We supply airframes to firms that build camera and survey aircraft. They fit their own motors, speed controllers, flight controller, batteries and gimbal, and sell the finished machine. We need a folding carbon fibre octocopter frame that one person can carry in a case, open by hand in the field and fly. Folding must need no tools and leave no loose fasteners. A damaged arm must be replaceable without soldering. It is used outdoors on grass and dusty ground, with dew. An antenna rod of 4 mm stands upright in flight and lies down for transport.

| Item | Target or limit |
|---|---|
| Volume | 400 a year |
| Factory cost | EUR 600, without the buyer's equipment |
| Frame mass | 2.0 kg |
| Flying mass | 11 kg |
| Propellers | up to 15 inch, tips at least 20 mm apart |
| Motors | up to 45 mm across; M3 holes on a 16 x 19 mm cross, a 25 mm circle or a 27 mm triangle |
| Thrust | 29 N per motor at most |
| Supply | two packs, 22.2 V, 26 N together |
| Current per motor | 9 A in hover, 22 A at full thrust |
| Gimbal and camera | 4.3 kg, clamped to two 12 mm round rails at 165 mm centres, hanging up to 300 mm below them |
| Packed, without packs, gimbal and propellers | 1250 x 550 x 200 mm |
| Landing | three times the flying weight, shared by both sides |
| Handling knock | 60 N at a motor or a foot |

# The design

**1. What flight, landing and handling ask**
Hover takes 11 × 9.81 / 8 = 13.5 N per motor; full thrust is 29 N. A landing at three times the weight puts 11 × 9.81 × 3 / 2 = 162 N on each side. The 60 N knock can come sideways, where thrust does not act, so it governs the arm locks.

**2. The propellers set the motor circle**
Eight 381 mm propellers with 20 mm gaps need a circle of 401 / sin 22.5° = 1048 mm. I take 1070. Neighbouring motors are then 409 mm apart and the tips 28 mm.

**3. Eight arms folded flat, in staggered rows**
Arms that fold down like an umbrella would hang about 410 mm from a hinge 150 mm off centre (535 − 150 + 25). That is twice the case's height. Instead all arms swing level and lie four to each side.
- The inner pivots are at (±16.5, ±37), the outer ones at (±79.5, ±10.2).
- Folded, the inner motors lie 531 mm from the middle and the outer ones 468 mm, so the motor plates don't meet.
- The two inner motors on a side stand 52 mm apart, enough for 45 mm motors.
- The price is an order: outer arms open first.

**4. The plates carry the thrust, not the pivots**
A pivot alone would take 29 × 494.5 mm = 14.3 N m over a 12 mm eye, a couple of about 1,200 N. So each arm carries a collar, 56.5 mm out, whose pads run between two plates 32 mm apart. The pivot then sees 29 × 438 / 56.5 = 225 N. Flanged acetal shims take this and their spring's 35 N at 260 / 45 mm² = 5.8 MPa, and run dry.

**5. Arm locks without play**
A plain pin with 0.1 mm of play, 56.5 mm from the pivot, would let the motor wander 0.9 mm. Instead an M5 wing screw with a 60° cone enters a seat 0.2 mm off centre and draws a dovetail on the collar into its block. The knock puts 60 × 494.5 / 56.5 = 525 N on the lock. An arm up to 2° short is drawn home. Up to 7° short, the screw stands four turns high, so a false lock shows. A 14 N spring keeps the screw from creeping.

**6. Flat sheet and straight tube, for cost**
A moulded shell body would need large moulds and hand lay-up for 400 frames. Routed 2.5 mm sheet and sawn tube need neither.
- Arms and legs share one tube, 25 mm with a 1 mm wall. At the collar's edge full thrust gives 29 × 434 / 435 mm³ = 29 MPa. A 16 mm tube would hold too, but bend four times as far.
- Inner and outer arms share the same metal parts; their tubes are 436.5 and 400 mm long.
- Sheet and tube are T300 3K twill carbon-epoxy, 600 MPa, and this design relies on it. Phenolic laminate, which breaks at some 100 MPa, would not be fit to fly: I estimate 72 MPa in the plates at full thrust and 170 MPa when the knock hits a folded leg.
- A 3 mm aluminium ring ties the eight pivots together on the upper plate.

**7. Motor patterns on a plate of their own**
A two-part aluminium clamp grips the last 36 mm of tube. All three hole patterns are in a separate routed plate, so a damaged motor face is replaced by itself. The clamp's upper half ends 25 mm from the motor's axis. Leads drop through a window at the tube's end to a socket in the speed controller plate.

**8. Legs that clear the camera and fold under the arms**
The rails' centres stand 350 mm above the ground. The legs splay 15° and put the skids 381 mm apart. They swing 65° outward, since the rails are in the way inboard.
- Landing turns each leg with 162 × 90.4 mm = 14.6 N m. The lock bolt, 15.5 mm from the hinge, takes about 945 N, so it is hardened and the lug is 7075.
- A round bolt with 0.1 mm of play would give 2.3 mm at the skid. A wedge of 5° a side fills its notch and holds by friction.
- A spring seats the bolt; a finger on a toggle draws it. If the toggle breaks, the leg stays locked.

**9. Feet**
A bare 10 mm skid tube would see 81 × 203 / 58 mm³ = 283 MPa at the leg. A 16 mm sleeve, joined to it by ferrules, stiffens the middle 184 mm. The glass-filled nylon T-joint is moulded: its crossed bores and bolt bosses would take several milling set-ups.

**10. Power that comes off with the arm**
Each arm has its own loom, plugged into a central hub, so an arm is changed without soldering. The leads enter by a port beside the pivot. The connectors carry 15 A steadily and 30 A in bursts, so 22 A is for bursts only. Nothing is fused, as is usual on such aircraft: a blown main fuse would drop them.

The packs plug into two XT90 inlets on the hub. At full thrust the motors draw 8 × 22 / 2 = 88 A through each. An XT60 would stand 60 A in bursts; an XT90 stands 90 A, which leaves 4 A in all for flight controller and gimbal, and only if the packs share evenly. An uneven share would overload one inlet, so it must be worked out for the buyer's packs before release, or larger inlets fitted. These two have outlets of the arms' type, at pack voltage. A keyed ten-way header takes the throttle signals.

**11. Packs above the wing screws**
Locked wing screws reach 412 mm, so packs can't lie on the deck. Two trays stand on posts with their undersides at 417.5 mm. Keyholes hold them down and a sprung pin stops the slide. The trays reach over the wings of the inner screws, so arms are locked before trays go on.

**Making**
- Routed: plates, trays, motor and controller plates.
- Sawn: arm, leg, rail and skid tubes.
- Turned: pivots, shims, spacers, posts, ferrules, knob.
- Turned, then milled: arm roots, leg forks, leg bolts.
- Milled: ring, clamps, collars, lock blocks, lugs, hangers.
- Laser-cut: toggle lever and link.
- Moulded: T-joint and bumper only.
- Bought: screws, wing screws, wave springs, grommets, connectors.

**Assembly and service**
1. Bond the roots into the tubes; fit collars, motor clamps and looms.
2. Screw hangers, blocks, spacers, pivot posts, lugs and hub to the lower plate.
3. Drop the arms over their posts, plug them in, add wave springs and caps.
4. Fit the finished deck, then the wing screws. Set each collar through its key hole with the arm locked open.
5. Fit the antenna swivel, then the legs, the rails with their clamp rings, and the trays.

Changing an arm means taking off the trays and the antenna swivel, then 32 deck screws and the wing screws. That is slow, but it keeps the pivots clamped between both plates.

**Check against the brief**
The T-joint's thicker wall, the hub's copper with its signal holes and coating, and the trays' thumb screws are still to be drawn into the model that follows, and all three hold up its release.
- Propeller gap: met, 28 mm.
- Motors: met; 45 mm leaves 2.5 mm to the clamp.
- Packed size: met, 1113 x 472 x 152 mm with the legs up.
- Camera space: met, 350 mm from rail centres to ground.
- Frame mass: missed. I estimate 2.6 kg, 2.4 kg of parts and 0.2 kg of looms, which takes 0.6 kg from the buyer's 11 kg. Buyer to say: is 11 − 4.3 − 2.65 − 2.6 = 1.45 kg, less what the changes above add, enough for motors, controllers and propellers?
- Thrust: to be tested. The tube sees 29 MPa and the plates an estimated 72 MPa, against 600 MPa for the carbon grade.
- Gimbal load: to be tested. With all of it at their ends the rails see 21 × 116.5 / 88 mm³ = 28 MPa, and three times that on landing; the grommets' grip is unproven. So each rail has a clamp ring outside both its hangers; held by the grommets alone, it could slide out and drop the camera.
- Landing: not met as drawn; to be tested once the T-joint is thicker. If one bumper takes a side's whole 162 N, the T-joint's weld line is at or past its limit. Its wall there must grow, by an amount still to be worked out for that load, at some cost in mass.
- Knock: to be tested.
- Current: 9 A met at the arm connectors, 22 A only in bursts.
- Supply: not met yet, then to be tested. The hub has two pack inlets, a header for the throttle signals and outlets for flight controller and gimbal, but its copper still has to be laid out for 8 × 9 = 72 A in hover and 8 × 22 = 176 A in bursts. The board also lacks holes for the arm sockets' signal pins; until these and their tracks are added, the throttle signals can't reach the arms.
- Packs: trays carry 13 N each; to be tested.
- Folding by hand: met. Wing screws and antenna knob stay in their threads, though they come out if turned too far: a wing screw works in 4.5 turns and comes off after 11 more, and the knob needs half a turn and comes off after eight.
- Arm change without soldering: met.
- Antenna: met, a 4 mm socket that folds 90°.
- Dust and dew: missed. The hub is a bare board at pack voltage and needs a coating against dew. No joint is sealed, and the tray pins could jam without their PTFE grease. A pin stuck down could let a pack slide off in flight, so each tray also needs a captive thumb screw. The pack covers the tray and wing screws lie under it, so a place that fingers can reach has still to be worked out. The joints are to be tested.
- Volume: suits routing, sawing and turning, with two moulds.
- Cost: not costed, so EUR 600 isn't shown. Flat sheet, common arm parts and few moulds serve it, but parts, moulds and assembly must be priced before release.

design.py (build123d, millimetres) builds the pieces and their assembly, and ends with product, the parts list, where each made piece names the folder of its shop programs. Its other words: bodies: what moves as one, the first standing still; joins: how the copies of a body hold; joints: a tree, each at 0 in the pose drawn; flexible: thin and springy; stops: copies that meet at the end of a range; loops: pins that close a linkage; springs: their two ends; cables: drawn only; order: each copy with the way it comes from, and how far; show: about six seconds of the product at work; carries: the load of its use; yearly: how many are made in a year; spec: the ratings, loads, sizes and flows of such a product; tools: tool points with their payload. Part 1 of 3:

FILE: design.py
"""Folding eight-arm multirotor frame, folded for transport. X runs along the rails to the nose."""

from collections import namedtuple
from math import acos, asin, atan2, cos, degrees, hypot, radians, sin, sqrt, tan

from build123d import *


# ---- Materials
# The plates are sized for carbon: they see up to 72 MPa at full thrust and up to 170 MPa under a 60 N knock on a folded leg.
CARBON = "carbon fibre epoxy, T300 3K twill, 600 MPa: sheet laid 0/45/90, tube roll-wrapped with two thirds of its fibre lengthwise"
ALLOY, STRONG_ALLOY = "aluminium 6061-T6", "aluminium 7075-T6"
STAINLESS, HARD_STAINLESS, SPRING_STEEL = "stainless steel 303", "stainless steel 420", "stainless spring steel 301"
ACETAL, NYLON, RUBBER = "acetal (POM)", "PA6-GF30", "rubber EPDM"

# ---- Threads: pitch and clearance hole. Screws in tapped holes are set with thread lock; through screws have nylon-insert nuts.
PITCH = {2.5: 0.45, 3: 0.5, 4: 0.7, 5: 0.8}
CLEAR = {2.5: 2.8, 3: 3.4, 4: 4.2}
SUNK_D = {2.5: 5.7, 3: 6.8}  # countersinks for ISO 10642
CORNER, WIDE_CORNER = 1.6, 3.2  # inside corners, for a 3 mm and a 6 mm cutter

# ---- Body
PLATE_T, GAP, RING_T = 2.5, 32, 3
Z_ARM = 379.5
Z_FLOOR, Z_CEILING = Z_ARM - GAP / 2, Z_ARM + GAP / 2
Z_BELLY, Z_DECK = Z_FLOOR - PLATE_T, Z_CEILING + PLATE_T
PLATE_L, PLATE_W = 301, 209
PLATE_END = [(148, 9), (PLATE_L / 2, 13.5), (PLATE_L / 2, 19.5), (145, 31), (135, 58)]
PLATE_SIDE = [(71, 82), (68, 91), (33, PLATE_W / 2), (22, PLATE_W / 2), (15, 100)]
PLATE_EAR = [(112, 83), (106, 87), (100, 82)]
END_WINDOW = [(103, 11), (120, 9), (123, 15), (116, 26), (113, 37), (106, 39), (96, 28), (96, 21)]
SIDE_WINDOW = [(16, 62), (24, 52), (33, 54), (39, 70), (30, 73), (21, 79), (16, 79)]
GILLS = [[(73, 35), (78, 33), (81, 42), (80, 52), (75, 48)], [(63, 49), (68, 46), (72, 56), (70, 65), (65, 60)]]
TIE_HOLES = [(11, 95), (44, 67)]
BELLY_HOLE_R = 11
OPENING = [(63, 8), (66, 12), (66, 21), (62, 25), (24, 25), (21, 22.5)]
OPENING_ROUND = 1.5  # the opening's lower edge, which the arms' leads pass under, is rounded and sealed with epoxy
RING_TAIL_OPENING = [(61, 4.5), (65, 9.5), (65, 17), (60, 22), (51, 22), (48, 25), *OPENING[-2:]]
RING_RIM = [(87.5, 14), (84, 21), (53, 36.5), (47, 37), (44, 34.5), (26, 39), (21, 43), (12, 43), (9, 41)]
RING_CHAMFER, RING_HOLE = 0.6, (-68, 0)
RING_SPACER, END_SPACER_X, SPACER_D, SPACER_THREAD = (51, 30), 97, 5, 7

# ---- Arms
MOTOR_CIRCLE = 1070  # 409 between motors, for propellers of up to 15 inch
TUBE_D, TUBE_WALL = 25, 1
OUTER_PIVOT, INNER_PIVOT = (79.5, 10.2), (16.5, 37)
ROOT_NOSE, ROOT_EYE_D, ROOT_FLATS, ROOT_SEAT, ROOT_SPIGOT = 6, 16, 12, 24, 16
ROOT_BORE, ROOT_BORE_END, ROOT_MOUTH, ROOT_RUN_OUT = 15, 12, 21, 5.5
ROOT_PORT_X, ROOT_PORT_D, ROOT_EYE = 15.5, 10, 8
PORT_BORE, PORT_LIP_D, PORT_LIP = 7, 12.5, 1  # an open grommet, which the three leads fill to two fifths
GLUE_GAP = 0.2  # on the diameter
PIVOT_D, PIVOT_PLAY, PIVOT_FOOT_D, PIVOT_WEB, PIVOT_THREADS = 6, 0.08, 11, 3.5, (7, 8.5)
SHIM_T, SHIM_SLEEVE, SHIM_PRESS, PIVOT_FLOAT, CAP_SPIGOT_D = 1, 5.5, 0.04, 0.25, 8
WAVE_D, WAVE_BORE, WAVE_T, WAVE_TURNS, WAVE_GAP, WAVE_PRESS = 10.8, 8.3, 0.3, 3, 2, 0.2  # a light wave spring round the cap's spigot sets each arm's drag

# ---- Arm locks: the wing screw's cone draws a dovetail on the arm's collar into its seat in the block
LOCK_ALONG, LOCK_SIDE = 56.5, 22.5
BLOCK_L, BLOCK_T, BLOCK_R, BLOCK_SCREW, BLOCK_THREAD = 21, 8, 1.5, 7.5, 6.5
BLOCK_WINDOW, DOVETAIL_DEPTH, DOVETAIL_GAP, FLANK = (15.6, 6.2), 1.5, 0.7, 30  # dovetail and cone have the same flank angle
COLLAR_W, COLLAR_R, COLLAR_PAD, COLLAR_PLAY = 8, 14.5, 8, 0.15
COLLAR_SHOULDER = LOCK_SIDE - BLOCK_T / 2 - DOVETAIL_GAP
COLLAR_EAR, COLLAR_CHIN, COLLAR_SLIT_Z, COLLAR_SCREW_Y, SLIT = 9.5, 6, 6, 15.5, 1
# The cone draws home an arm that is up to 2 degrees short. Up to 7 degrees the tongue blocks it, four turns high.
TONGUE_T, TONGUE_TAPER, TONGUE_TIP, TONGUE_TIP_W, TONGUE_HOLE, TONGUE_ROOT = 6, 25.5, 30, 4, 2, 1.05
WING_SPAN, WING_H, WING_T, WING_HUB = 21, 10.5, 2.6, 8
WING_D, WING_L, WING_POINT, WING_TURNS, WING_DRAW = 5, 22, 1, 4.5, 0.2  # the cone's seat lies WING_DRAW short of the screw
LOCK_SPRING_D, LOCK_SPRING_WIRE, LOCK_SPRING_FREE, LOCK_SPRING_COILS = 7.2, 0.7, 12, 3.5  # 14 N keep the locked screw from creeping

# ---- Motor mounts, about the motor's axis on the tube's centre line
CLAMP_REAR, TUBE_END, CLAMP_WALL, CLAMP_FRONT, CLAMP_HALF, CLAMP_GAP = -70, -34, -27, -25, 14, 1
CLAMP_SCREWS_X, CLAMP_SCREW_Y, CLAMP_BOSS = (-64.5, -32.5), 15.5, 3.2
MOUNT_BOTTOM, MOUNT_FRONT, TABLE_T = -14, -24, 3
MOUNT_WINDOW = (12, 23)  # the leads drop through it, between the tube's end and the clamp's front wall; behind it the saddle is whole
RIB_IN, RIB_T, RIB_BOTTOM = 3.5, 2.5, -10.5
TABLE_WINDOW = [(-22.5, RIB_IN + RIB_T), (21, RIB_IN + RIB_T), (21, 11), (12, 20), (-10.5, 20), (-22.5, 11)]
RIB_RELIEF = 7.2  # for an M3 washer under the motor plate
CAP_TOP, CAP_HALF, CAP_EAR, CAP_LEDGE, CAP_CHAMFER, CAP_BROW, CAP_ARCH = 14, 12.5, 9, 6.5, 2, 2.5, 10
CAP_SLOT, CAP_SLOT_X, CAP_SLOT_PITCH, CAP_SLOT_SLANT, CAP_SLOTS = (16, 3.5), -61.5, 8.7, 10, 4
CAP_SCALLOP, CAP_SIGHT_HOLE, CAP_SIGHT_D = (20, 10), (-48.5, 9.7), 2.5
MOTOR_PLATE_T, MOTOR_TIP, MOTOR_HALF, MOTOR_SCREW = 2.5, 25, 24, 18
MOTOR_NOSE = [(MOTOR_TIP, 10), (22.5, 14.5), (22.5, 19), (19, 22.5), (9, MOTOR_HALF)]
MOTOR_WAIST = [(5, 22.3), (-3, 22.3)]
MOTOR_HEEL = [(-7, MOTOR_HALF), (-20, 22)]
MOTOR_BORE, MOTOR_HOLE = 11, 3.2
MOTOR_CROSS, MOTOR_SQUARE, MOTOR_TRIANGLE = (19, 16), 25, 27  # M3 patterns of outrunners; a bell of up to 49 across clears the cap
LEAD_SLOT_X, LEAD_SLOT = -19, (22, 5)
ESC_T, ESC_REAR, ESC_FRONT, ESC_HALF, ESC_RIM = 1.5, -90, -21, 13.5, 2.5
ESC_WINDOW_X, ESC_WINDOW = -50, (24, 14)

# ---- Battery trays
TRAY_Y, TRAY_TOP, TRAY_T, TRAY_TRAVEL = 55, 420, 2.5, 5.5
TRAY_RIM = [(55.5, 12), (57, 15), (57, 22), (50, 29.5), (25, 29.5), (22, 27), (18, 27), (9, 35.5)]
STRAP_SLOT, STRAP_SLOT_W = [(23, 19), (27, 22), (41, 22), (45, 19)], 3
WAIST_SLOT_X, WAIST_SLOT = 28, [(2.5, 0), (3.8, 6), (3.8, 10)]
POST_X, POST_Y = 44, 27.5
POST_FOOT_D, POST_D, POST_NECK_D, POST_HEAD_D, POST_HEAD_H, POST_THREAD = 7, 4.5, 3, 5, 1, 6.5
KEY_SLOT, KEY_HOLE, KEY_POCKET, KEY_WEB, KEY_PLAY = 3.5, 5.6, 6.4, 1.2, 0.2  # the posts' heads lie in pockets, below the pack
# A sprung pin in the rear post rises into the tray's round hole, and is pressed down by its button to free the tray. It runs in PTFE grease.
CATCH_HOLE = 4.3
CATCH_POST_D, CATCH_FLOOR, CATCH_BORE, CATCH_PLAY, CATCH_TRAVEL = 8, 4, 5, 0.1, 2.6
CATCH_BODY, CATCH_NOSE_D, CATCH_NOSE, CATCH_DROP = 9.5, 4, 2.4, 0.2
BUTTON_D, BUTTON_L, BUTTON_Z, BUTTON_SLOT = 2.5, 18, 2.5, 2.8
CATCH_SPRING_D, CATCH_SPRING_WIRE, CATCH_SPRING_FREE, CATCH_SPRING_COILS = 4.6, 0.4, 7.5, 3.5  # 1.6 N up, 4 N pressed

# ---- Gimbal rails: the 12 mm rail standard, at 165 centres
RAIL_D, RAIL_SPACING, RAIL_L, RAIL_DROP = 12, 165, 450, 11
HANGER_X, HANGER_T, HANGER_R, HANGER_BORE = 106, 5, 10, 15.5
HANGER_SCREWS, HANGER_FOOT_T = (13, 21), 8
GROMMET_D, GROMMET_LIP = 18, 2
RAIL_CLAMP_W, RAIL_CLAMP_R, RAIL_CLAMP_EAR, RAIL_CLAMP_SCREW = 6, 9, 14, 11  # too wide for the hanger's bore, so the rail can't slide out

# ---- Legs, about the hinge with the leg hanging along -Z and outboard at -Y
HINGE_Y, HINGE_DROP, LEG_SPLAY = 100, 11, 15
Z_HINGE = Z_BELLY - HINGE_DROP
LEG_FOLD = 65
LUG_T, LUG_R, LUG_HEEL, LUG_NOTCH_R, LUG_NECK = 8, 18, 8, 11.5, 6
LUG_BLADE_T, LUG_STEP, LUG_RIM_CLEAR, LUG_EYE, HINGE_HOLE = 6, 7, 0.2, 6, 4.1
LUG_TOP_SCREW, LUG_FOOT_SCREWS, LUG_THREAD = 8, (14, 28), 8.5  # inboard of the hinge
PRONG_W, PRONG_R, FORK_SLOT, FORK_NECK_D = 19, 7.5, LUG_T + 0.15, 26
FORK_D, FORK_SLEEVE, FORK_FLOOR, FORK_END = 28.5, 20, 27, 52
FORK_PIN_Z, FORK_PIN_D, FORK_PIN_L = -45, 2, 4  # clocks the tube, and so the skid, to the hinge
# The bolt's wedge fills the notch without play. A landing of 162 N on one leg puts 950 N, or 37 MPa, on its flat.
BOLT_D, BOLT_TAIL_D, BOLT_TIP, BOLT_END, BOLT_TRAVEL, RUNNING = 8, 6, 13, 60.5, 6, 0.05
WEDGE_TIP, WEDGE_ANGLE = 5, 5
BOLT_FLANGE_D, BOLT_FLANGE, BOLT_FLANGE_T = 9.5, 27.5, 2
CUP_D, CUP_BORE, CUP_HOLE, CUP_RIM_T, CUP_FLOOR, CUP_END = 13, 10.2, 6.2, 1.5, 51.5, 54
SPRING_D, SPRING_WIRE, SPRING_FREE, SPRING_COILS = 8.3, 0.8, 33, 12  # 8 N with the bolt home, 12 N drawn
SLIDE_Z, SLIDE_BORE = -56.4, 25.5
CROSS_PIN_D, CROSS_PIN_L = 3, 30
TOGGLE_X, LEG_BOSS_END, LEG_BOSS_T, LEG_EAR_X, LEG_EAR_HALF, LEG_SCREW_X = 20, 23.5, 5, 20, 4.5, 17
LEVER_L, LINK_L, LINK_W, LINK_EYE, LINK_T, LINK_HOLE = 56, 50, 5, 8, 2.5, 5
KNEE_BENT, KNEE_LEAST, STOP_REACH, STOP_HEAD_D, GRIP_W, THUMB_W = 5, 2, 6, 4.5, 6, 4
BUSH_L, BUSH_FLANGE_D, BUSH_FLANGE_T = 2.7, 7, 0.8
TEE_R, TEE_TOP, TEE_BELLY_R, TEE_DRAFT = 15.4, 34, 10.5, 0.5
TEE_FLOOR, TEE_PLAY, TEE_CORE_R, TEE_CORE_FOOT = 9.5, 0.25, 11.3, (9.2, 2.2)
# Lands in the drafted bores hold the tubes without play: eight round the leg, which keep its socket round, and one above and one below the skid.
TEE_LEG_LANDS, TEE_SKID_LANDS, TEE_LAND_W, TEE_GRIP, TEE_CHAMFER = range(0, 360, 45), (0, 180), 7, 0.05, 0.9
TEE_BOLTS, TEE_BOSS_D, TEE_HOLE = [(21, -15.6, 18), (0, -12.4, 12.6)], 7, 3.2  # height, and the faces under head and nut
SLEEVE_D, SLEEVE_L, SKID_D, SKID_L = 16, 184, 10, 460
FERRULE_D, FERRULE_L, FERRULE_TAIL_D, FERRULE_TAIL, FERRULE_SPIGOT = 17.5, 11, 12.5, 21, 10
BUMPER_R, BUMPER_L, BUMPER_SOCKET, BUMPER_GRIP = 12.5, 36, 30, 0.8

# ---- Antenna mount, on the rear end spacer's centre line
ANTENNA_FOOT, ANTENNA_FOOT_T, ANTENNA_SCREW_Y, ANTENNA_WELL = (16, 24), 3, 9, 5.5
SWIVEL_R, SWIVEL_T, SWIVEL_HEEL, SWIVEL_TOP, SWIVEL_HOLE, MAST_D, MAST_DEPTH = 8, 8, 5, 12, 3.2, 4, 8
MAST_SCREW_Z, MAST_BOSS = 9, 6.5  # a set screw holds the mast and its heading
KNOB_D, KNOB_T, KNOB_CHAMFER = 14, 4.5, 0.8
Z_SWIVEL = ANTENNA_FOOT_T + SWIVEL_R

# ---- Power hub
HUB_L, HUB_W, HUB_R, HUB_T, HUB_SCREW, HUB_LIFT, HUB_SPACER_D = 100, 40, 3, 2, (43, 15.5), 4, 6
HUB_SOCKETS = {"inner": (13, 12), "outer": (29, 12)}
INLET_PITCH, INLET_HOLE = 11, 6.2  # an XT90 stands between the two screws at each end
INLET_BODY, INLET_H, INLET_CUP, INLET_PIN = (10.5, 21), 18, 11, 4.5
HUB_OUTLET = 24  # flight controller and gimbal, on the centre line
HEADER_BODY, HEADER_H, HEADER_FLOOR, HEADER_WALL, HEADER_PITCH = (20.3, 8.9), 8.9, 2.5, 1.2, 2.54  # eight throttle signals and two grounds
XT_BODY, XT_SOCKET_H, XT_NOSE, XT_PLUG_H, XT_WALL = (14, 5.5), 6.5, 5.5, 8, 0.7  # XT30 (2+2): two power and two signal contacts
XT_PINS, XT_HOLE, XT_GRIP = {"plus": 4.5, "minus": -0.5, "signal": -4.5}, 1.8, 0.02
# Two 16 AWG silicone wires and a sheathed signal pair: diameter, colour, and place in the grommet
LEADS = {"plus": (2.8, "#4a1212 rubber", (0, 2.05)), "minus": (2.8, "black rubber", (0, -2.05)), "signal": (1.8, "#3a3a3a rubber", (1.2, 0))}
LEAD_BEND, LEAD_RISE, LEAD_APPROACH = 9.5, 10, 15
LEAD_WAYS = {"inner": (25, 26, []), "outer": (40, 29, [(41, 58), (63, 58)])}  # the end of the run under the deck, and the corners of the bight

UP, DOWN = (Align.CENTER, Align.CENTER, Align.MIN), (Align.CENTER, Align.CENTER, Align.MAX)
QUADRANTS = [(1, 1), (-1, 1), (-1, -1), (1, -1)]


# ---------------------------------------------------------------- sizes that follow from those above
def turned(point, angle, about=(0, 0)):
    c, s = cos(radians(angle)), sin(radians(angle))
    return (about[0] + point[0] * c - point[1] * s, about[1] + point[0] * s + point[1] * c)


def mirrored(points):
    """Each point in all four quadrants."""
    return [(sx * x, sy * y) for x, y in points for sx, sy in QUADRANTS]


def spread(pivot, bearing):
    """Heading and tube length of the arm that puts its motor at this bearing on the motor circle."""
    x, y = turned((MOTOR_CIRCLE / 2, 0), bearing, (-pivot[0], -pivot[1]))
    return degrees(atan2(y, x)), round(2 * (hypot(x, y) - ROOT_SEAT + TUBE_END)) / 2


def grazing(pivot, point, distance):
    """Heading at which an arm's centre line passes this far to the right of a point."""
    x, y = point[0] - pivot[0], point[1] - pivot[1]
    return degrees(atan2(y, x) - asin(distance / hypot(x, y)))


OUTER_OPEN, OUTER_TUBE = spread(OUTER_PIVOT, 22.5)
INNER_OPEN, INNER_TUBE = spread(INNER_PIVOT, 67.5)
# Folded, an outer tube rests on the inner lock block's corner, and an inner collar on the leg lug.
OUTER_FOLDED = grazing(OUTER_PIVOT, turned((LOCK_ALONG + BLOCK_L / 2 - BLOCK_R, -LOCK_SIDE - BLOCK_T / 2 + BLOCK_R), INNER_OPEN, INNER_PIVOT), TUBE_D / 2 + BLOCK_R)
INNER_FOLDED = 90 - degrees(asin((LUG_BLADE_T / 2 + COLLAR_R - INNER_PIVOT[0]) / (LOCK_ALONG - COLLAR_W / 2)))

Arm = namedtuple("Arm", "name kind signs folded opened swing mount collar root lock")


def lay_arm(name, kind, sx, sy):
    pivot, folded, opened, tube = (INNER_PIVOT, INNER_FOLDED, INNER_OPEN, INNER_TUBE) if kind == "inner" else (OUTER_PIVOT, OUTER_FOLDED, OUTER_OPEN, OUTER_TUBE)
    hand = -sx * sy  # the side of the arm that its lock is on
    shut, out = (Location((sx * pivot[0], sy * pivot[1], Z_ARM), (0, 0, degrees(atan2(sy * sin(radians(a)), sx * cos(radians(a)))))) for a in (folded, opened))
    window = hand if kind == "inner" else -hand
    return Arm(name, kind, (sx, sy), shut, out, hand * (folded - opened), shut * Pos(ROOT_SEAT + tube - TUBE_END, 0, 0),
               shut * Pos(LOCK_ALONG, 0, 0) * Rot(90 - 90 * hand, 0, 0), shut * Rot(90 - 90 * window, 0, 0), out * Pos(LOCK_ALONG, hand * LOCK_SIDE, 0))


ARMS = [lay_arm(f"{'left' if sy > 0 else 'right'} {kind} {'front' if sx > 0 else 'rear'} arm", kind, sx, sy)
        for kind, sx, sy in [("inner", *q) for q in QUADRANTS] + [("outer", -1, 1), ("outer", -1, -1), ("outer", 1, 1), ("outer", 1, -1)]]
INNER_ARMS, OUTER_ARMS, BLACK_ARMS, NOSE_ARMS = ARMS[:4], ARMS[4:], ARMS[:6], ARMS[6:]
WING_ANGLES = [80, 100, 35, 110, 125, 30, 115, 150]

PIVOTS = [tuple(arm.folded.position)[:2] for arm in ARMS]
WING_HOLES = [tuple(arm.lock.position)[:2] for arm in ARMS]
BLOCK_HOLES = [tuple((arm.lock * Pos(x, 0, 0)).position)[:2] for arm in ARMS for x in (-BLOCK_SCREW, BLOCK_SCREW)]
RING_SPACERS, END_SPACERS = mirrored([RING_SPACER]), [(END_SPACER_X, 0), (-END_SPACER_X, 0)]
KEY_ACCESS = {side: [tuple((arm.opened * Pos(LOCK_ALONG, side * COLLAR_SCREW_Y, 0)).position)[:2] for arm in ARMS if arm.signs[0] * arm.signs[1] == -side] for side in (1, -1)}
TRAY_POSTS = [(POST_X, 0), (0, POST_Y), (0, -POST_Y)]
LONG_POSTS = [(x, side * (TRAY_Y + y)) for side in (-1, 1) for x, y in TRAY_POSTS[:2]]
CATCH_POSTS = [(-POST_X, side * TRAY_Y) for side in (-1, 1)]
SHORT_POSTS = [(0, side * (TRAY_Y - POST_Y)) for side in (-1, 1)]
POST_H = TRAY_TOP - TRAY_T - Z_DECK
CATCH_HEEL = POST_H - CATCH_DROP - CATCH_BODY
HANGER_HOLES = mirrored([(HANGER_X, RAIL_SPACING / 2 - y) for y in HANGER_SCREWS])
LUG_TOP_HOLES = [(0, side * (HINGE_Y - LUG_TOP_SCREW)) for side in (-1, 1)]
LUG_FOOT_HOLES = [(0, side * (HINGE_Y - y)) for side in (-1, 1) for y in LUG_FOOT_SCREWS]
ANTENNA_HOLES = [(-END_SPACER_X, y) for y in (-ANTENNA_SCREW_Y, ANTENNA_SCREW_Y)]
HUB_HOLES = mirrored([HUB_SCREW]) + [(0, side * HUB_SCREW[1]) for side in (-1, 1)]
HUB_INLETS = [(side * HUB_SCREW[0], 0) for side in (-1, 1)]
HEADER_PINS = [(k * HEADER_PITCH, side * HEADER_PITCH / 2) for k in range(-2, 3) for side in (-1, 1)]
CLAMP_HOLES = [(x, y) for x in CLAMP_SCREWS_X for y in (-CLAMP_SCREW_Y, CLAMP_SCREW_Y)]
TABLE_HOLES = mirrored([(MOTOR_SCREW, MOTOR_SCREW)])
MOTOR_HOLES = [*(turned((MOTOR_CROSS[k % 2] / 2, 0), 90 * k) for k in range(4)), *(turned((MOTOR_SQUARE / 2, 0), 45 + 90 * k) for k in range(4)),
               *(turned((MOTOR_TRIANGLE / sqrt(3), 0), 120 * k) for k in range(3))]
TABLE_TOP, CLAMP_MIDDLE = -CLAMP_GAP / 2, sum(CLAMP_SCREWS_X) / 2
MOUNT_WINDOW_X, TIP_SOCKET_X = CLAMP_WALL - MOUNT_WINDOW[0] / 2, (TUBE_END + CLAMP_WALL) / 2
PIVOT_FOOT = (GAP - ROOT_FLATS) / 2 - SHIM_T
PIVOT_H, PIVOT_CAP_H = GAP - PIVOT_WEB, PIVOT_FOOT - PIVOT_FLOAT
FLANK_SLOPE = tan(radians(FLANK))
WING_THREAD, WING_LIFT = WING_L - (WING_D - WING_POINT) / 2 / FLANK_SLOPE, WING_TURNS * PITCH[WING_D]
Z_WING = Z_ARM + TONGUE_T / 2 + WING_DRAW / FLANK_SLOPE + WING_THREAD + WING_LIFT

LEG_L = (Z_HINGE - BUMPER_R) / cos(radians(LEG_SPLAY))
LEG_TOP, SPRING_TOP = FORK_FLOOR + CUP_RIM_T, BOLT_FLANGE + BOLT_FLANGE_T
LEG_TUBE = LEG_L - LEG_TOP - TEE_FLOOR
# The spring seats the bolt in its notch. The knee, drawn away from the tube along the hinge's axis, pulls it out and puts no side load on it.
LEVER_LEAN, LINK_LEAN = degrees(asin(KNEE_BENT / LEVER_L)), degrees(asin(KNEE_BENT / LINK_L))
TOGGLE_SPAN = LEVER_L * cos(radians(LEVER_LEAN)) + LINK_L * cos(radians(LINK_LEAN))
LEG_CLAMP_Z = SLIDE_Z - TOGGLE_SPAN
LEVER_THROW = degrees(acos((LEVER_L**2 + (TOGGLE_SPAN - BOLT_TRAVEL) ** 2 - LINK_L**2) / (2 * LEVER_L * (TOGGLE_SPAN - BOLT_TRAVEL)))) - LEVER_LEAN
LINK_THROW = degrees(asin(LEVER_L * sin(radians(LEVER_THROW + LEVER_LEAN)) / LINK_L)) - LINK_LEAN
# The stop screw keeps the knee short of straight, and leaves the wedge 0.4 to wear in.
LEAST_BEND = degrees(asin(KNEE_LEAST / LEVER_L) + asin(KNEE_LEAST / LINK_L))
LINK_STOP = ((LINK_W + STOP_HEAD_D) / 2, STOP_REACH)
LEVER_STOP = turned(LINK_STOP, LEAST_BEND, (0, LEVER_L))
THUMB_L = hypot(*LINK_STOP)
THUMB_ANGLE = degrees(atan2(LINK_STOP[1], LINK_STOP[0]) - asin((THUMB_W + STOP_HEAD_D) / 2 / THUMB_L)) - (LEVER_LEAN + LEVER_THROW + LINK_LEAN + LINK_THROW - LEAST_BEND)
LINK_FLOAT = (BUSH_L - LINK_T) / 2
SLIDE_BOSS_Y = -LEG_BOSS_T / 2
CLAMP_BOSS_Y = SLIDE_BOSS_Y + LINK_T + LINK_FLOAT


# ---------------------------------------------------------------- sketch helpers
def rounded(points, radius=CORNER):
    """A polygon with all its corners rounded."""
    area = sum(a[0] * b[1] - b[0] * a[1] for a, b in zip(points, points[1:] + points[:1]))
    with BuildSketch() as shape:
        Polygon(*(points if area > 0 else points[::-1]), align=None)
        if radius:
            fillet(shape.vertices(), radius)
    return shape.sketch


def twofold(half):
    """An outline from its half above the X axis."""
    return half + [(x, -y) for x, y in half[::-1] if y]


def fourfold(quarter):
    """An outline from its first quadrant."""
    return twofold(quarter + [(-x, y) for x, y in quarter[::-1] if x])


def windows(points, radius=CORNER):
    """A window in each quadrant."""
    return [rounded([(sx * x, sy * y) for x, y in points], radius) for sx, sy in QUADRANTS]


def on_circle(shape, radius):
    """The corners of a sketch that lie on a circle about its origin, off the X axis."""
    return [v for v in shape.vertices() if abs(hypot(v.X, v.Y) - radius) < 1e-4 and abs(v.Y) > 1e-4]


def holes(places, d):
    """Round holes in the sketch being drawn."""
    with Locations(*places):
        Circle(d / 2, mode=Mode.SUBTRACT)


def drill(places, d, depth):
    """Holes in the part being built, down each place's Z."""
    with Locations(*places):
        Cylinder(d / 2, depth, align=DOWN, mode=Mode.SUBTRACT)


def tap(places, d, depth):
    """Blind threads, drilled four pitches deeper."""
    drill(places, d, depth)
    drill(places, d - PITCH[d], depth + 4 * PITCH[d])


def facing(point, way):
    """A place whose Z points this way, out of a face."""
    return Plane(point, z_dir=way).location


def turned_part(profile):
    """A half section of (radius, z), revolved about Z."""
    with BuildPart() as part:
        with BuildSketch(Plane.XZ):
            add(rounded(profile, 0))
        revolve(axis=Axis.Z)
    return part.part


def tube(d, length, wall=TUBE_WALL):
    with BuildPart() as part:
        with BuildSketch():
            Circle(d / 2)
            Circle(d / 2 - wall, mode=Mode.SUBTRACT)
        extrude(amount=length)
    return part.part


# ---------------------------------------------------------------- body
def centre_plate(rim):
    """What the two centre plates share."""
    with BuildSketch() as plate:
        add(rounded(fourfold(rim)))
        for window in (END_WINDOW, SIDE_WINDOW, *GILLS):
            add(windows(window), mode=Mode.SUBTRACT)
        holes(PIVOTS, CLEAR[4])
        holes(BLOCK_HOLES + RING_SPACERS + END_SPACERS + mirrored(TIE_HOLES), CLEAR[2.5])
    return plate.sketch


def make_upper_plate():
    with BuildPart() as part:
        with BuildSketch():
            add(centre_plate(PLATE_END + PLATE_SIDE))
            add(rounded(fourfold(OPENING), 2.5), mode=Mode.SUBTRACT)
            holes(LONG_POSTS + SHORT_POSTS + CATCH_POSTS + mirrored(ANTENNA_HOLES[:1]), CLEAR[2.5])
            holes(WING_HOLES, WING_HUB)
            holes(LUG_TOP_HOLES, CLEAR[3])
            holes(KEY_ACCESS[1], CLEAR[2.5])  # a key sets the lock collars through these with the arms locked open
        extrude(amount=PLATE_T)
        fillet(part.faces().sort_by(Axis.Z)[0].inner_wires().sort_by(SortBy.LENGTH)[-1].edges(), OPENING_ROUND)
    return part.part


def make_lower_plate():
    with BuildPart() as part:
        with BuildSketch():
            add(centre_plate(PLATE_END + PLATE_EAR + PLATE_SIDE))
            add(rounded([turned((BELLY_HOLE_R, 0), 22.5 + 45 * k) for k in range(8)]), mode=Mode.SUBTRACT)
            with Locations((0, -HINGE_Y), (0, HINGE_Y)):
                RectangleRounded(LUG_T + 0.2, 2 * (LUG_NECK + 2), CORNER, mode=Mode.SUBTRACT)  # notches for the leg lugs
            holes(HUB_HOLES + KEY_ACCESS[-1], CLEAR[2.5])
            holes(WING_HOLES, 4.5)  # drains
            holes(LUG_FOOT_HOLES, CLEAR[3])
        extrude(amount=PLATE_T)
        with Locations(*[(x, y, PLATE_T) for x, y in HANGER_HOLES]):
            CounterSinkHole(CLEAR[3] / 2, SUNK_D[3] / 2, counter_sink_angle=90)
    return part.part


def make_ring():
    with BuildPart() as part:
        with BuildSketch():
            add(rounded(fourfold(RING_RIM), 2.5))
            add(rounded(twofold(OPENING + [(-x, y) for x, y in RING_TAIL_OPENING[::-1]]), 2.5), mode=Mode.SUBTRACT)
        extrude(amount=RING_T)
        chamfer(part.edges().group_by(Axis.Z)[-1], RING_CHAMFER)
        with BuildSketch():
            with Locations(*PIVOTS):
                Circle(CLEAR[4] / 2)
            with Locations(*SHORT_POSTS, RING_HOLE):
                Circle(CLEAR[2.5] / 2)
        extrude(amount=RING_T, mode=Mode.SUBTRACT)
        with Locations(*[(x, y, RING_T) for x, y in RING_SPACERS]):
            CounterSinkHole(CLEAR[2.5] / 2, SUNK_D[2.5] / 2, counter_sink_angle=90)
    return part.part


def make_spacer():
    with BuildPart() as part:
        Cylinder(SPACER_D / 2, GAP, align=UP)
        tap([Pos(0, 0, GAP), Rot(180, 0, 0)], 2.5, SPACER_THREAD)
    return part.part


def make_lock_block():
    """Alike on both faces and both ends, so that it goes in any way round."""
    with BuildPart() as part:
        with BuildSketch():
            RectangleRounded(BLOCK_L, BLOCK_T, BLOCK_R)
        extrude(amount=GAP / 2, both=True)
        with BuildSketch(Plane.XZ):
            RectangleRounded(*BLOCK_WINDOW, CORNER)
        extrude(amount=BLOCK_T, both=True, mode=Mode.SUBTRACT)
        flare = DOVETAIL_DEPTH * FLANK_SLOPE
        for face in (Plane.XZ, Plane.XZ.reverse()):
            with BuildSketch(face.offset(-BLOCK_T / 2)):
                RectangleRounded(BLOCK_WINDOW[0] + 2 * flare, BLOCK_WINDOW[1] + 2 * flare, CORNER + flare)
            extrude(amount=DOVETAIL_DEPTH, taper=FLANK, mode=Mode.SUBTRACT)
        drill([(0, 0, GAP / 2)], WING_D, GAP)
        tap([facing((x, 0, z * GAP / 2), (0, 0, z)) for x in (-BLOCK_SCREW, BLOCK_SCREW) for z in (-1, 1)], 2.5, BLOCK_THREAD)
    return part.part


def make_hanger():
    """About the rail's axis; the foot points inboard, along +Y."""
    with BuildPart() as part:
        with BuildSketch(Plane.YZ) as outline:
            Circle(HANGER_R)
            Polygon((-HANGER_R / 2, RAIL_DROP), (-HANGER_R / 2, RAIL_DROP - HANGER_FOOT_T), (HANGER_SCREWS[1] + 4, RAIL_DROP - HANGER_FOOT_T), (HANGER_SCREWS[1] + 4, RAIL_DROP), align=None)
            fillet(on_circle(outline, HANGER_R), CORNER)
            Circle(HANGER_BORE / 2, mode=Mode.SUBTRACT)
        extrude(amount=HANGER_T / 2, both=True)
        drill([(0, y, RAIL_DROP) for y in HANGER_SCREWS], 3, HANGER_FOOT_T + 2)
    return part.part


def make_rail():
    return tube(RAIL_D, RAIL_L)


def make_rail_clamp():
    """About the rail, along Z, with its ear at +X. It bears on the grommet's lip."""
    with BuildPart() as part:
        with BuildSketch() as outline:
            Circle(RAIL_CLAMP_R)
            Rectangle(RAIL_CLAMP_EAR, 2 * LEG_EAR_HALF, align=(Align.MIN, Align.CENTER))
            fillet(on_circle(outline, RAIL_CLAMP_R), CORNER)
            Circle(RAIL_D / 2, mode=Mode.SUBTRACT)
        extrude(amount=RAIL_CLAMP_W / 2, both=True)
        Box(RAIL_CLAMP_EAR + 1, SLIT, RAIL_CLAMP_W, align=(Align.MIN, Align.CENTER, Align.CENTER), mode=Mode.SUBTRACT)
        drill([facing((RAIL_CLAMP_SCREW, -LEG_EAR_HALF, 0), (0, -1, 0))], 2.5, 2 * LEG_EAR_HALF)
        drill([facing((RAIL_CLAMP_SCREW, -LEG_EAR_HALF, 0), (0, -1, 0))], CLEAR[2.5], LEG_EAR_HALF)
    return part.part


def key_pockets():
    with BuildSketch() as pockets:
        with Locations(*[(x - TRAY_TRAVEL / 2, y) for x, y in TRAY_POSTS]):
            SlotCenterToCenter(TRAY_TRAVEL, KEY_POCKET)
    return pockets.sketch


def make_tray():
    with BuildPart() as part:
        with BuildSketch():
            add(rounded(fourfold(TRAY_RIM)))
            for sx, sy in QUADRANTS:
                bends = [(sx * x, sy * y) for x, y in STRAP_SLOT]
                for a, b in zip(bends, bends[1:]):
                    with Locations(Location(((a[0] + b[0]) / 2, (a[1] + b[1]) / 2), degrees(atan2(b[1] - a[1], b[0] - a[0])))):
                        SlotCenterToCenter(hypot(b[0] - a[0], b[1] - a[1]), STRAP_SLOT_W, mode=Mode.SUBTRACT)
            with Locations((-WAIST_SLOT_X, 0), (WAIST_SLOT_X, 0)):
                add(rounded(fourfold(WAIST_SLOT)), mode=Mode.SUBTRACT)
            with Locations(*[(x - TRAY_TRAVEL / 2, y) for x, y in TRAY_POSTS]):
                SlotCenterToCenter(TRAY_TRAVEL, KEY_SLOT, mode=Mode.SUBTRACT)
            holes([(x - TRAY_TRAVEL, y) for x, y in TRAY_POSTS], KEY_HOLE)
            holes([(-POST_X, 0)], CATCH_HOLE)
        extrude(amount=TRAY_T)
        with BuildSketch(Plane.XY.offset(KEY_WEB)):
            add(key_pockets())
        extrude(amount=TRAY_T, mode=Mode.SUBTRACT)
    return part.part


def post_profile(seat):
    """Foot, stem, the tray's seat, and the neck and head that its keyhole takes."""
    chin, foot, stem, neck, head = seat + KEY_WEB + KEY_PLAY, POST_FOOT_D / 2, POST_D / 2, POST_NECK_D / 2, POST_HEAD_D / 2
    return [(0, 0), (foot, 0), (foot, 1.5), (stem, 4), (stem, seat - 3.5), (foot, seat - 1), (foot, seat), (neck, seat), (neck, chin), (head, chin),
            (head, chin + POST_HEAD_H - 0.3), (head - 0.3, chin + POST_HEAD_H), (0, chin + POST_HEAD_H)]


def post(height):
    with BuildPart() as part:
        add(turned_part(post_profile(height)))
        tap([Rot(180, 0, 0)], 2.5, POST_THREAD)
    return part.part


def make_long_post():
    return post(POST_H)


def make_short_post():
    return post(POST_H - RING_T)


BUTTON_SLOT_Z, BUTTON_SLOT_L = CATCH_HEEL + BUTTON_Z - CATCH_TRAVEL / 2, CATCH_TRAVEL + BUTTON_D


def make_catch_post():
    """The tray's rear rests on it. The ends of the slot at -X stop the button."""
    with BuildPart() as part:
        Cylinder(CATCH_POST_D / 2, POST_H, align=UP)
        drill([(0, 0, POST_H)], CATCH_BORE, POST_H - CATCH_FLOOR)
        drill([(0, 0, CATCH_FLOOR)], 2.5, CATCH_FLOOR)
        with BuildSketch(Plane.YZ):
            with Locations((0, BUTTON_SLOT_Z)):
                SlotOverall(BUTTON_SLOT_L, BUTTON_SLOT, rotation=90)
        extrude(amount=-CATCH_POST_D, mode=Mode.SUBTRACT)
    return part.part


CATCH_R = (CATCH_BORE - CATCH_PLAY) / 2
CATCH_OUTSIDE = [(CATCH_NOSE_D / 2 - 0.3, CATCH_BODY + CATCH_NOSE), (CATCH_NOSE_D / 2, CATCH_BODY + CATCH_NOSE - 0.3), (CATCH_NOSE_D / 2, CATCH_BODY), (CATCH_R, CATCH_BODY), (CATCH_R, 0.2), (CATCH_R - 0.2, 0)]


def make_catch_pin():
    with BuildPart() as part:
        add(turned_part([(0, CATCH_BODY + CATCH_NOSE), *CATCH_OUTSIDE, (0, 0)]))
        drill([facing((CATCH_R, 0, BUTTON_Z), (1, 0, 0))], BUTTON_D, CATCH_BORE)
    return part.part


def make_catch_spring():
    return tube(CATCH_SPRING_D, CATCH_HEEL - CATCH_FLOOR, CATCH_SPRING_WIRE)


def make_antenna_base():
    cheek_x = SWIVEL_T / 2
    with BuildPart() as part:
        with BuildSketch():
            add(rounded(fourfold([(ANTENNA_FOOT[0] / 2, SWIVEL_R), (3, ANTENNA_FOOT[1] / 2)]), 0))
            holes([(0, 0)], ANTENNA_WELL)  # over the spacer's screw
            holes([(0, -ANTENNA_SCREW_Y), (0, ANTENNA_SCREW_Y)], 2.5)
        extrude(amount=ANTENNA_FOOT_T)
        with BuildSketch(Plane.YZ.offset(cheek_x)):
            Rectangle(2 * SWIVEL_R, Z_SWIVEL, align=(Align.CENTER, Align.MIN))
            with Locations((0, Z_SWIVEL)):
                Circle(SWIVEL_R)
            holes([(0, Z_SWIVEL)], 3)
        extrude(amount=ANTENNA_FOOT[0] / 2 - cheek_x)
    return part.part


def make_antenna_swivel():
    """Its two heels meet the base's foot, upright and lying."""
    neck, body = SWIVEL_T / 2, SWIVEL_R - 0.1
    with BuildPart() as part:
        with BuildSketch(Plane.YZ):
            Circle(body)
            Polygon((0, 0), (SWIVEL_HEEL / 4, -SWIVEL_R), (SWIVEL_HEEL, -SWIVEL_R), (body - 0.6, -3), align=None)
            Polygon((0, 0), (MAST_BOSS, 0), (MAST_BOSS, SWIVEL_TOP), (-neck, SWIVEL_TOP), (-neck, SWIVEL_R), (-SWIVEL_R, SWIVEL_HEEL), (-SWIVEL_R, SWIVEL_HEEL / 4), align=None)
            holes([(0, 0)], SWIVEL_HOLE)
        extrude(amount=SWIVEL_T / 2, both=True)
        drill([(0, 0, SWIVEL_TOP)], MAST_D, MAST_DEPTH)
        drill([facing((0, MAST_BOSS, MAST_SCREW_Z), (0, 1, 0))], 3, MAST_BOSS)
    return part.part


def make_antenna_knob():
    with BuildPart() as part:
        Cylinder(KNOB_D / 2, KNOB_T, align=UP)
        chamfer(part.edges().filter_by(GeomType.CIRCLE).group_by(Axis.Z)[-1], KNOB_CHAMFER)
        drill([(0, 0, KNOB_T)], 3, KNOB_T)
    return part.part


def make_hub():
    with BuildPart() as part:
        with BuildSketch():
            RectangleRounded(HUB_L, HUB_W, HUB_R)
            holes(HUB_HOLES, CLEAR[2.5])
            holes([(x, y + side * INLET_PITCH / 2) for x, y in HUB_INLETS for side in (-1, 1)], INLET_HOLE)
            holes(HEADER_PINS, 1)
            holes([(side * (HUB_OUTLET + XT_PINS[pole]), 0) for side in (-1, 1) for pole in ("plus", "minus")], XT_HOLE)
            holes(mirrored([(x + XT_PINS[pole], y) for x, y in HUB_SOCKETS.values() for pole in ("plus", "minus")]), XT_HOLE)
        extrude(amount=HUB_T)
    return part.part


def make_hub_spacer():
    return tube(HUB_SPACER_D, HUB_LIFT, (HUB_SPACER_D - CLEAR[2.5]) / 2)


# ---------------------------------------------------------------- arms
ROOT_END = ROOT_SEAT + ROOT_SPIGOT
ROOT_SPIGOT_R = TUBE_D / 2 - TUBE_WALL - GLUE_GAP / 2
ROOT_OUTSIDE = [(ROOT_NOSE, -ROOT_NOSE), (ROOT_EYE_D / 2, -2), (ROOT_EYE_D / 2, ROOT_NOSE), (TUBE_D / 2, ROOT_SEAT - 3), (TUBE_D / 2, ROOT_SEAT),
                (ROOT_SPIGOT_R, ROOT_SEAT), (ROOT_SPIGOT_R, ROOT_END - 0.5), (ROOT_SPIGOT_R - 0.5, ROOT_END)]
ROOT_INSIDE = [(ROOT_MOUTH / 2, ROOT_END), (ROOT_MOUTH / 2, ROOT_SEAT - 1), (ROOT_BORE / 2, ROOT_BORE_END + 1), (ROOT_BORE / 2, ROOT_BORE_END), (0, ROOT_BORE_END - ROOT_BORE / 2 * tan(radians(31)))]
ROOT_CONE = degrees(atan2((TUBE_D - ROOT_EYE_D) / 2, ROOT_SEAT - 3 - ROOT_NOSE))
ROOT_WALL = (ROOT_EYE_D / 2 - ROOT_BORE / 2) * cos(radians(ROOT_CONE)) + (ROOT_BORE_END + 1 - ROOT_NOSE) * sin(radians(ROOT_CONE))
PORT_AT = Location((ROOT_PORT_X, ROOT_EYE_D / 2 + (ROOT_PORT_X - ROOT_NOSE) * tan(radians(ROOT_CONE))), ROOT_CONE)
ROOT_PORT = PORT_AT * Rot(-90, 0, 0)  # its Z points out of the cone


def root_flats():
    """The seats of the two shims, seen from the side."""
    with BuildSketch() as cuts:
        with Locations(*[(-PIVOT_FOOT_D / 2, side * (ROOT_FLATS / 2 + PIVOT_FOOT_D)) for side in (1, -1)]):
            RectangleRounded(2 * (PIVOT_FOOT_D + ROOT_RUN_OUT), 2 * PIVOT_FOOT_D, ROOT_RUN_OUT)
    return cuts.sketch


def make_arm_root():
    """Along X from the pivot; the leads enter by the port at +Y, and its mouth is open to the tube."""
    with BuildPart() as part:
        with BuildSketch():
            add(rounded([(x, r) for r, x in [(0, -ROOT_NOSE), *ROOT_OUTSIDE, *ROOT_INSIDE]], 0))
        revolve(axis=Axis.X)
        with BuildSketch(Plane.XZ):
            add(root_flats())
        extrude(amount=TUBE_D, both=True, mode=Mode.SUBTRACT)
        drill([ROOT_PORT * Pos(0, 0, 1)], ROOT_PORT_D, ROOT_PORT_D - 2)
        drill([(0, 0, ROOT_FLATS)], ROOT_EYE, 2 * ROOT_FLATS)
    return part.part


SHIM_R = (ROOT_EYE + SHIM_PRESS) / 2
SHIM_OUTSIDE = [(SHIM_R - 0.4, SHIM_SLEEVE), (SHIM_R, SHIM_SLEEVE - 0.4), (SHIM_R, 0), (PIVOT_FOOT_D / 2, 0), (PIVOT_FOOT_D / 2, -SHIM_T)]


def make_shim():
    """Pressed into each end of the root's eye: the arm's journal and thrust bearing."""
    return turned_part([(PIVOT_D / 2, SHIM_SLEEVE), *SHIM_OUTSIDE, (PIVOT_D / 2, -SHIM_T)])


JOURNAL_R = (PIVOT_D - PIVOT_PLAY) / 2
PIVOT_OUTSIDE = [(JOURNAL_R - 0.4, PIVOT_H), (JOURNAL_R, PIVOT_H - 0.4), (JOURNAL_R, PIVOT_FOOT), (PIVOT_FOOT_D / 2, PIVOT_FOOT), (PIVOT_FOOT_D / 2, 0)]


def make_pivot_post():
    """Screwed to the lower plate before the arm is dropped over it. With its cap it spans the plates in solid metal."""
    with BuildPart() as part:
        add(turned_part([(0, PIVOT_H), *PIVOT_OUTSIDE, (0, 0)]))
        tap([Rot(180, 0, 0)], 4, PIVOT_THREADS[0])
        tap([Pos(0, 0, PIVOT_H)], 4, PIVOT_THREADS[1])
    return part.part


PIVOT_CAP_OUTSIDE = [(CAP_SPIGOT_D / 2, 0), (CAP_SPIGOT_D / 2, WAVE_GAP - PIVOT_FLOAT), (PIVOT_FOOT_D / 2, WAVE_GAP - PIVOT_FLOAT), (PIVOT_FOOT_D / 2, PIVOT_CAP_H)]


def make_pivot_cap():
    """It sits on the post's end. Its spigot centres the wave spring and stops the arm's lift."""
    with BuildPart() as part:
        add(turned_part([(CLEAR[4] / 2, 0), *PIVOT_CAP_OUTSIDE, (CLEAR[4] / 2, PIVOT_CAP_H)]))
        drill([Rot(180, 0, 0)], PIVOT_D, PIVOT_CAP_H - PIVOT_WEB)
    return part.part


def make_inner_tube():
    return tube(TUBE_D, INNER_TUBE)


def make_outer_tube():
    return tube(TUBE_D, OUTER_TUBE)


TONGUE_CORNER = [(COLLAR_W / 2, TONGUE_TAPER), (TONGUE_TIP_W / 2, TONGUE_TIP)]
CONE_SEAT_Y = LOCK_SIDE - WING_DRAW


def collar_outline():
    """Ring and pads, the ear of the pinch screw, and the tongue with the dovetail at its root."""
    half = TONGUE_T / 2
    heel = (COLLAR_SHOULDER, BLOCK_WINDOW[1] / 2 + (DOVETAIL_DEPTH + DOVETAIL_GAP) * FLANK_SLOPE)
    toe = (heel[0] + (heel[1] - half) / FLANK_SLOPE, half)
    tongue = twofold([heel, toe, (TONGUE_TIP - 1, half), (TONGUE_TIP, half - 0.6)])
    with BuildSketch() as outline:
        Circle(COLLAR_R)
        Rectangle(COLLAR_PAD, GAP - 2 * COLLAR_PLAY)
        Polygon((0, -COLLAR_CHIN), (COLLAR_SHOULDER, -COLLAR_CHIN), *tongue[::-1], (COLLAR_SHOULDER, COLLAR_EAR), (0, COLLAR_EAR), align=None)
        fillet([v for radius in (COLLAR_R, hypot(*heel), hypot(*toe)) for v in on_circle(outline, radius)], TONGUE_ROOT)
        Circle(TUBE_D / 2, mode=Mode.SUBTRACT)
    return outline.sketch


def make_lock_collar():
    """About the tube, along X. The pads run between the plates, and the tongue at +Y enters the lock block. Either side may be up."""
    half, seat = TONGUE_T / 2, (WING_D - TONGUE_HOLE) / 2 / FLANK_SLOPE
    with BuildPart() as part:
        with BuildSketch(Plane.YZ):
            add(collar_outline())
            with Locations((COLLAR_R, COLLAR_SLIT_Z)):
                Rectangle(10, SLIT, mode=Mode.SUBTRACT)
        extrude(amount=COLLAR_W / 2, both=True)
        with BuildSketch():
            for side in (-1, 1):
                add(rounded([(side * x, y) for x, y in [*TONGUE_CORNER, (COLLAR_W / 2, TONGUE_TIP)]], 0))
        extrude(amount=half, both=True, mode=Mode.SUBTRACT)
        drill([(0, CONE_SEAT_Y, half)], TONGUE_HOLE, TONGUE_T)
        with Locations(*[facing((0, CONE_SEAT_Y, side * (half - seat)), (0, 0, side)) for side in (-1, 1)]):
            Cone(TONGUE_HOLE / 2, WING_D / 2 + FLANK_SLOPE, seat + 1, align=UP, mode=Mode.SUBTRACT)
        drill([(0, COLLAR_SCREW_Y, COLLAR_EAR)], 2.5, COLLAR_EAR + COLLAR_CHIN)
        drill([(0, COLLAR_SCREW_Y, COLLAR_EAR)], CLEAR[2.5], COLLAR_EAR - COLLAR_SLIT_Z)
    return part.part


def make_lock_spring():
    return tube(LOCK_SPRING_D, Z_WING - Z_CEILING, LOCK_SPRING_WIRE)


def clamp_rim(half):
    """One side of the tube clamp in plan, from the front back, swelling round each screw."""
    rear, front = CLAMP_SCREWS_X
    out, ramp = CLAMP_SCREW_Y + CLAMP_BOSS, 2 + (CLAMP_SCREW_Y + CLAMP_BOSS - half) * 1.2
    return [(front + 2, out), (front - 2, out), (front - ramp, half), (rear + ramp, half), (rear + 2, out), (rear - 2, out), (CLAMP_REAR, CLAMP_HALF)]


def saddle(end):
    """Cuts the tube's seat in the part being built."""
    drill([facing((CLAMP_REAR, 0, 0), (-1, 0, 0))], TUBE_D, end - CLAMP_REAR)

def make_motor_mount():
    """The lower half of the tube clamp, and a ribbed table for the motor plate."""
    table_bottom, rib_y = TABLE_TOP - TABLE_T, RIB_IN + RIB_T / 2
    with BuildPart() as part:
        with BuildSketch(Plane.XY.offset(MOUNT_BOTTOM)):
            add(rounded(twofold([(MOUNT_FRONT, CLAMP_HALF - 1), *clamp_rim(CLAMP_HALF)]), 2.1))
        extrude(amount=TABLE_TOP - MOUNT_BOTTOM)
        with BuildSketch(Plane.XY.offset(table_bottom)):
            add(rounded(twofold(MOTOR_NOSE + MOTOR_HEEL + [(CLAMP_SCREWS_X[1], CLAMP_SCREW_Y + CLAMP_BOSS), (CLAMP_SCREWS_X[1] - 4, CLAMP_HALF)]), 2.1))
        extrude(amount=TABLE_T)
        with BuildSketch(Plane.XY.offset(RIB_BOTTOM)) as ribs:
            with Locations((MOUNT_FRONT - 1, 0)):
                Rectangle(2, 2 * (CLAMP_HALF - 3))
            with Locations(*[((MOUNT_FRONT + MOTOR_TIP) / 2, y) for y in (-rib_y, rib_y)]):
                Rectangle(MOTOR_TIP - MOUNT_FRONT, RIB_T)
            fillet(ribs.vertices().group_by(Axis.X)[1].sort_by(Axis.Y)[1:-1], WIDE_CORNER)
        extrude(amount=table_bottom - RIB_BOTTOM)
        with BuildSketch(Plane.XY.offset(table_bottom)):
            for side in (-1, 1):
                add(rounded([(x, side * y) for x, y in TABLE_WINDOW], WIDE_CORNER))
            add(rounded(twofold([(TABLE_WINDOW[1][0], RIB_IN), (TABLE_WINDOW[0][0], RIB_IN)]), WIDE_CORNER))
        extrude(amount=TABLE_T, mode=Mode.SUBTRACT)
        drill([(0, y * MOTOR_CROSS[1] / 2, TABLE_TOP) for y in (-1, 1)], 6, TABLE_TOP - RIB_BOTTOM)  # room for the motor's screws
        drill([(*turned((MOTOR_SQUARE / 2, 0), 45 + 90 * k), TABLE_TOP) for k in range(4)], RIB_RELIEF, TABLE_TOP - RIB_BOTTOM)
        with BuildSketch():
            with Locations((MOUNT_WINDOW_X, 0)):
                RectangleRounded(*MOUNT_WINDOW, WIDE_CORNER)
        extrude(amount=MOUNT_BOTTOM, mode=Mode.SUBTRACT)
        saddle(TUBE_END)
        drill([(x, y, TABLE_TOP) for x, y in CLAMP_HOLES + TABLE_HOLES], 2.5, TABLE_TOP - MOUNT_BOTTOM)
    return part.part


CAP_CROWN = twofold([(CLAMP_FRONT, CAP_HALF - 3), (CLAMP_FRONT - 3, CAP_HALF), (CLAMP_REAR, CAP_HALF)])
CAP_SLOT_PLACES = [Location((CAP_SLOT_X + k * CAP_SLOT_PITCH, 0), 90 + CAP_SLOT_SLANT) for k in range(CAP_SLOTS)]


def cap_rim():
    return rounded(twofold([(CLAMP_FRONT, CLAMP_HALF), *clamp_rim(CLAMP_HALF)]), 2.1)


def make_motor_cap():
    """The upper half of the tube clamp: a slotted crown between four ears."""
    with BuildPart() as part:
        with BuildSketch(Plane.XY.offset(CLAMP_GAP / 2)):
            add(rounded(CAP_CROWN, 0))
        extrude(amount=CAP_TOP - CLAMP_GAP / 2)
        chamfer(part.edges().group_by(Axis.Z)[-1].sort_by(Axis.X)[1:], CAP_CHAMFER)
        with BuildSketch(Plane.XZ):
            Polygon((CLAMP_FRONT - CAP_BROW, CAP_TOP), (CLAMP_FRONT, CAP_TOP - CAP_BROW), (CLAMP_FRONT, CAP_TOP), align=None)
        extrude(amount=CAP_HALF, both=True, mode=Mode.SUBTRACT)
        with BuildSketch(Plane.XY.offset(CLAMP_GAP / 2)):
            add(cap_rim())
        extrude(amount=CAP_EAR - CLAMP_GAP / 2)
        with BuildSketch(Plane.XY.offset(CAP_LEDGE)):
            with Locations(*[(CLAMP_MIDDLE, y * (CAP_HALF + CAP_SCALLOP[1] / 2)) for y in (-1, 1)]):
                RectangleRounded(*CAP_SCALLOP, WIDE_CORNER)
        extrude(amount=CAP_EAR - CAP_LEDGE, mode=Mode.SUBTRACT)
        saddle(CLAMP_WALL)
        drill([facing((CLAMP_FRONT, 0, 0), (1, 0, 0))], 2 * CAP_ARCH, CLAMP_FRONT - CLAMP_WALL)
        with BuildSketch():
            with Locations(*CAP_SLOT_PLACES):
                SlotOverall(*CAP_SLOT)
        extrude(amount=CAP_TOP, mode=Mode.SUBTRACT)
        drill([(x, y, CAP_EAR) for x, y in CLAMP_HOLES], CLEAR[2.5], CAP_EAR)
        drill([facing((CAP_SIGHT_HOLE[0], CAP_HALF, CAP_SIGHT_HOLE[1]), (0, 1, 0))], CAP_SIGHT_D, 2 * CAP_HALF)
    return part.part


def make_motor_plate():
    with BuildPart() as part:
        with BuildSketch():
            add(rounded(twofold(MOTOR_NOSE + MOTOR_WAIST + MOTOR_HEEL + [(CLAMP_FRONT + 0.3, 19)])))
            holes([(0, 0)], MOTOR_BORE)
            holes(MOTOR_HOLES, MOTOR_HOLE)
            with Locations((LEAD_SLOT_X, 0)):
                SlotOverall(*LEAD_SLOT, rotation=90, mode=Mode.SUBTRACT)  # for the motor's own three wires
        extrude(amount=MOTOR_PLATE_T)
        with Locations(*[(x, y, MOTOR_PLATE_T) for x, y in TABLE_HOLES]):
            CounterSinkHole(CLEAR[2.5] / 2, SUNK_D[2.5] / 2, counter_sink_angle=90)
    return part.part


def make_esc_plate():
    """Under the clamp; the speed controller is strapped to it through the windows, and plugs into the socket in its slot."""
    inside = ESC_HALF - ESC_RIM
    with BuildPart() as part:
        with BuildSketch():
            add(rounded(twofold([(ESC_FRONT, ESC_HALF - 1), *clamp_rim(ESC_HALF)[:-1], (CLAMP_REAR - 1, ESC_HALF), (ESC_REAR + 4, ESC_HALF), (ESC_REAR, ESC_HALF - 4)]), 2.1))
            add(rounded(twofold([(CLAMP_REAR - 1, inside), (ESC_REAR + 5, inside), (ESC_REAR + ESC_RIM, inside - 2.5)])), mode=Mode.SUBTRACT)
            with Locations((ESC_WINDOW_X, 0)):
                RectangleRounded(*ESC_WINDOW, 4, mode=Mode.SUBTRACT)
            with Locations((TIP_SOCKET_X, 0)):
                RectangleRounded(XT_BODY[1] + GLUE_GAP, XT_BODY[0] + GLUE_GAP, CORNER + GLUE_GAP / 2, mode=Mode.SUBTRACT)
            holes(CLAMP_HOLES, CLEAR[2.5])
        extrude(amount=ESC_T)
    return part.part


# ---------------------------------------------------------------- legs
def wedge(radius):
    """A point on the flank that bolt and notch share, this far from the hinge."""
    return (WEDGE_TIP / 2 + (radius - BOLT_TIP) * tan(radians(WEDGE_ANGLE)), -radius)


def make_leg_lug():
    """A blade that stands between the plates and hangs below them, with a notch for the bolt at each end of the leg's swing."""
    floor, top = Z_FLOOR - Z_HINGE, Z_CEILING - Z_HINGE
    down, up = -LEG_SPLAY, -LEG_SPLAY - LEG_FOLD
    toe, rim = LUG_FOOT_SCREWS[1] + 6, LUG_R - LUG_RIM_CLEAR
    with BuildPart() as part:
        with BuildSketch(Plane.YZ) as outline:
            with BuildLine():
                Polyline(turned((0, -rim), down), turned((1, -LUG_R), down), turned((LUG_HEEL, -LUG_R), down), (LUG_NECK + 1, 0), (LUG_NECK, 5), (LUG_NECK, floor), (toe, floor), (toe, floor + 10), (LUG_TOP_SCREW + 5, top - 4),
                         (LUG_TOP_SCREW + 5, top), (0, top), (0, floor + 9), turned((-LUG_HEEL, -LUG_R), up), turned((-1, -LUG_R), up), turned((0, -rim), up))
                RadiusArc(turned((0, -rim), up), turned((0, -rim), down), -rim)
            make_face()
            fillet(on_circle(outline, hypot(LUG_NECK, floor)), CORNER)
            flank = [wedge(LUG_NOTCH_R), wedge(LUG_R + 4)]
            for angle in (down, up):
                add(rounded([turned(p, angle) for p in flank + [(-y, z) for y, z in flank[::-1]]]), mode=Mode.SUBTRACT)
            holes([(0, 0)], LUG_EYE)
        extrude(amount=LUG_T / 2, both=True)
        with Locations(*[(side * (LUG_BLADE_T + LUG_T) / 2, 0, floor + LUG_STEP) for side in (-1, 1)]):
            Box(LUG_T, 2 * toe + 2, GAP, align=UP, mode=Mode.SUBTRACT)  # room for the inner arms' collars
        tap([Pos(0, LUG_TOP_SCREW, top), *[facing((0, y, floor), (0, 0, -1)) for y in LUG_FOOT_SCREWS]], 3, LUG_THREAD)
    return part.part


EYE_R = (LUG_EYE - RUNNING) / 2
HINGE_BUSH_OUTSIDE = [(EYE_R - 0.3, FORK_SLOT), (EYE_R, FORK_SLOT - 0.3), (EYE_R, 0.3), (EYE_R - 0.3, 0)]


def make_hinge_bush():
    """The hinge screw clamps the prongs on it, and it turns in the lug."""
    return turned_part([(HINGE_HOLE / 2, FORK_SLOT), *HINGE_BUSH_OUTSIDE, (HINGE_HOLE / 2, 0)])


FORK_BORE = TUBE_D + GLUE_GAP
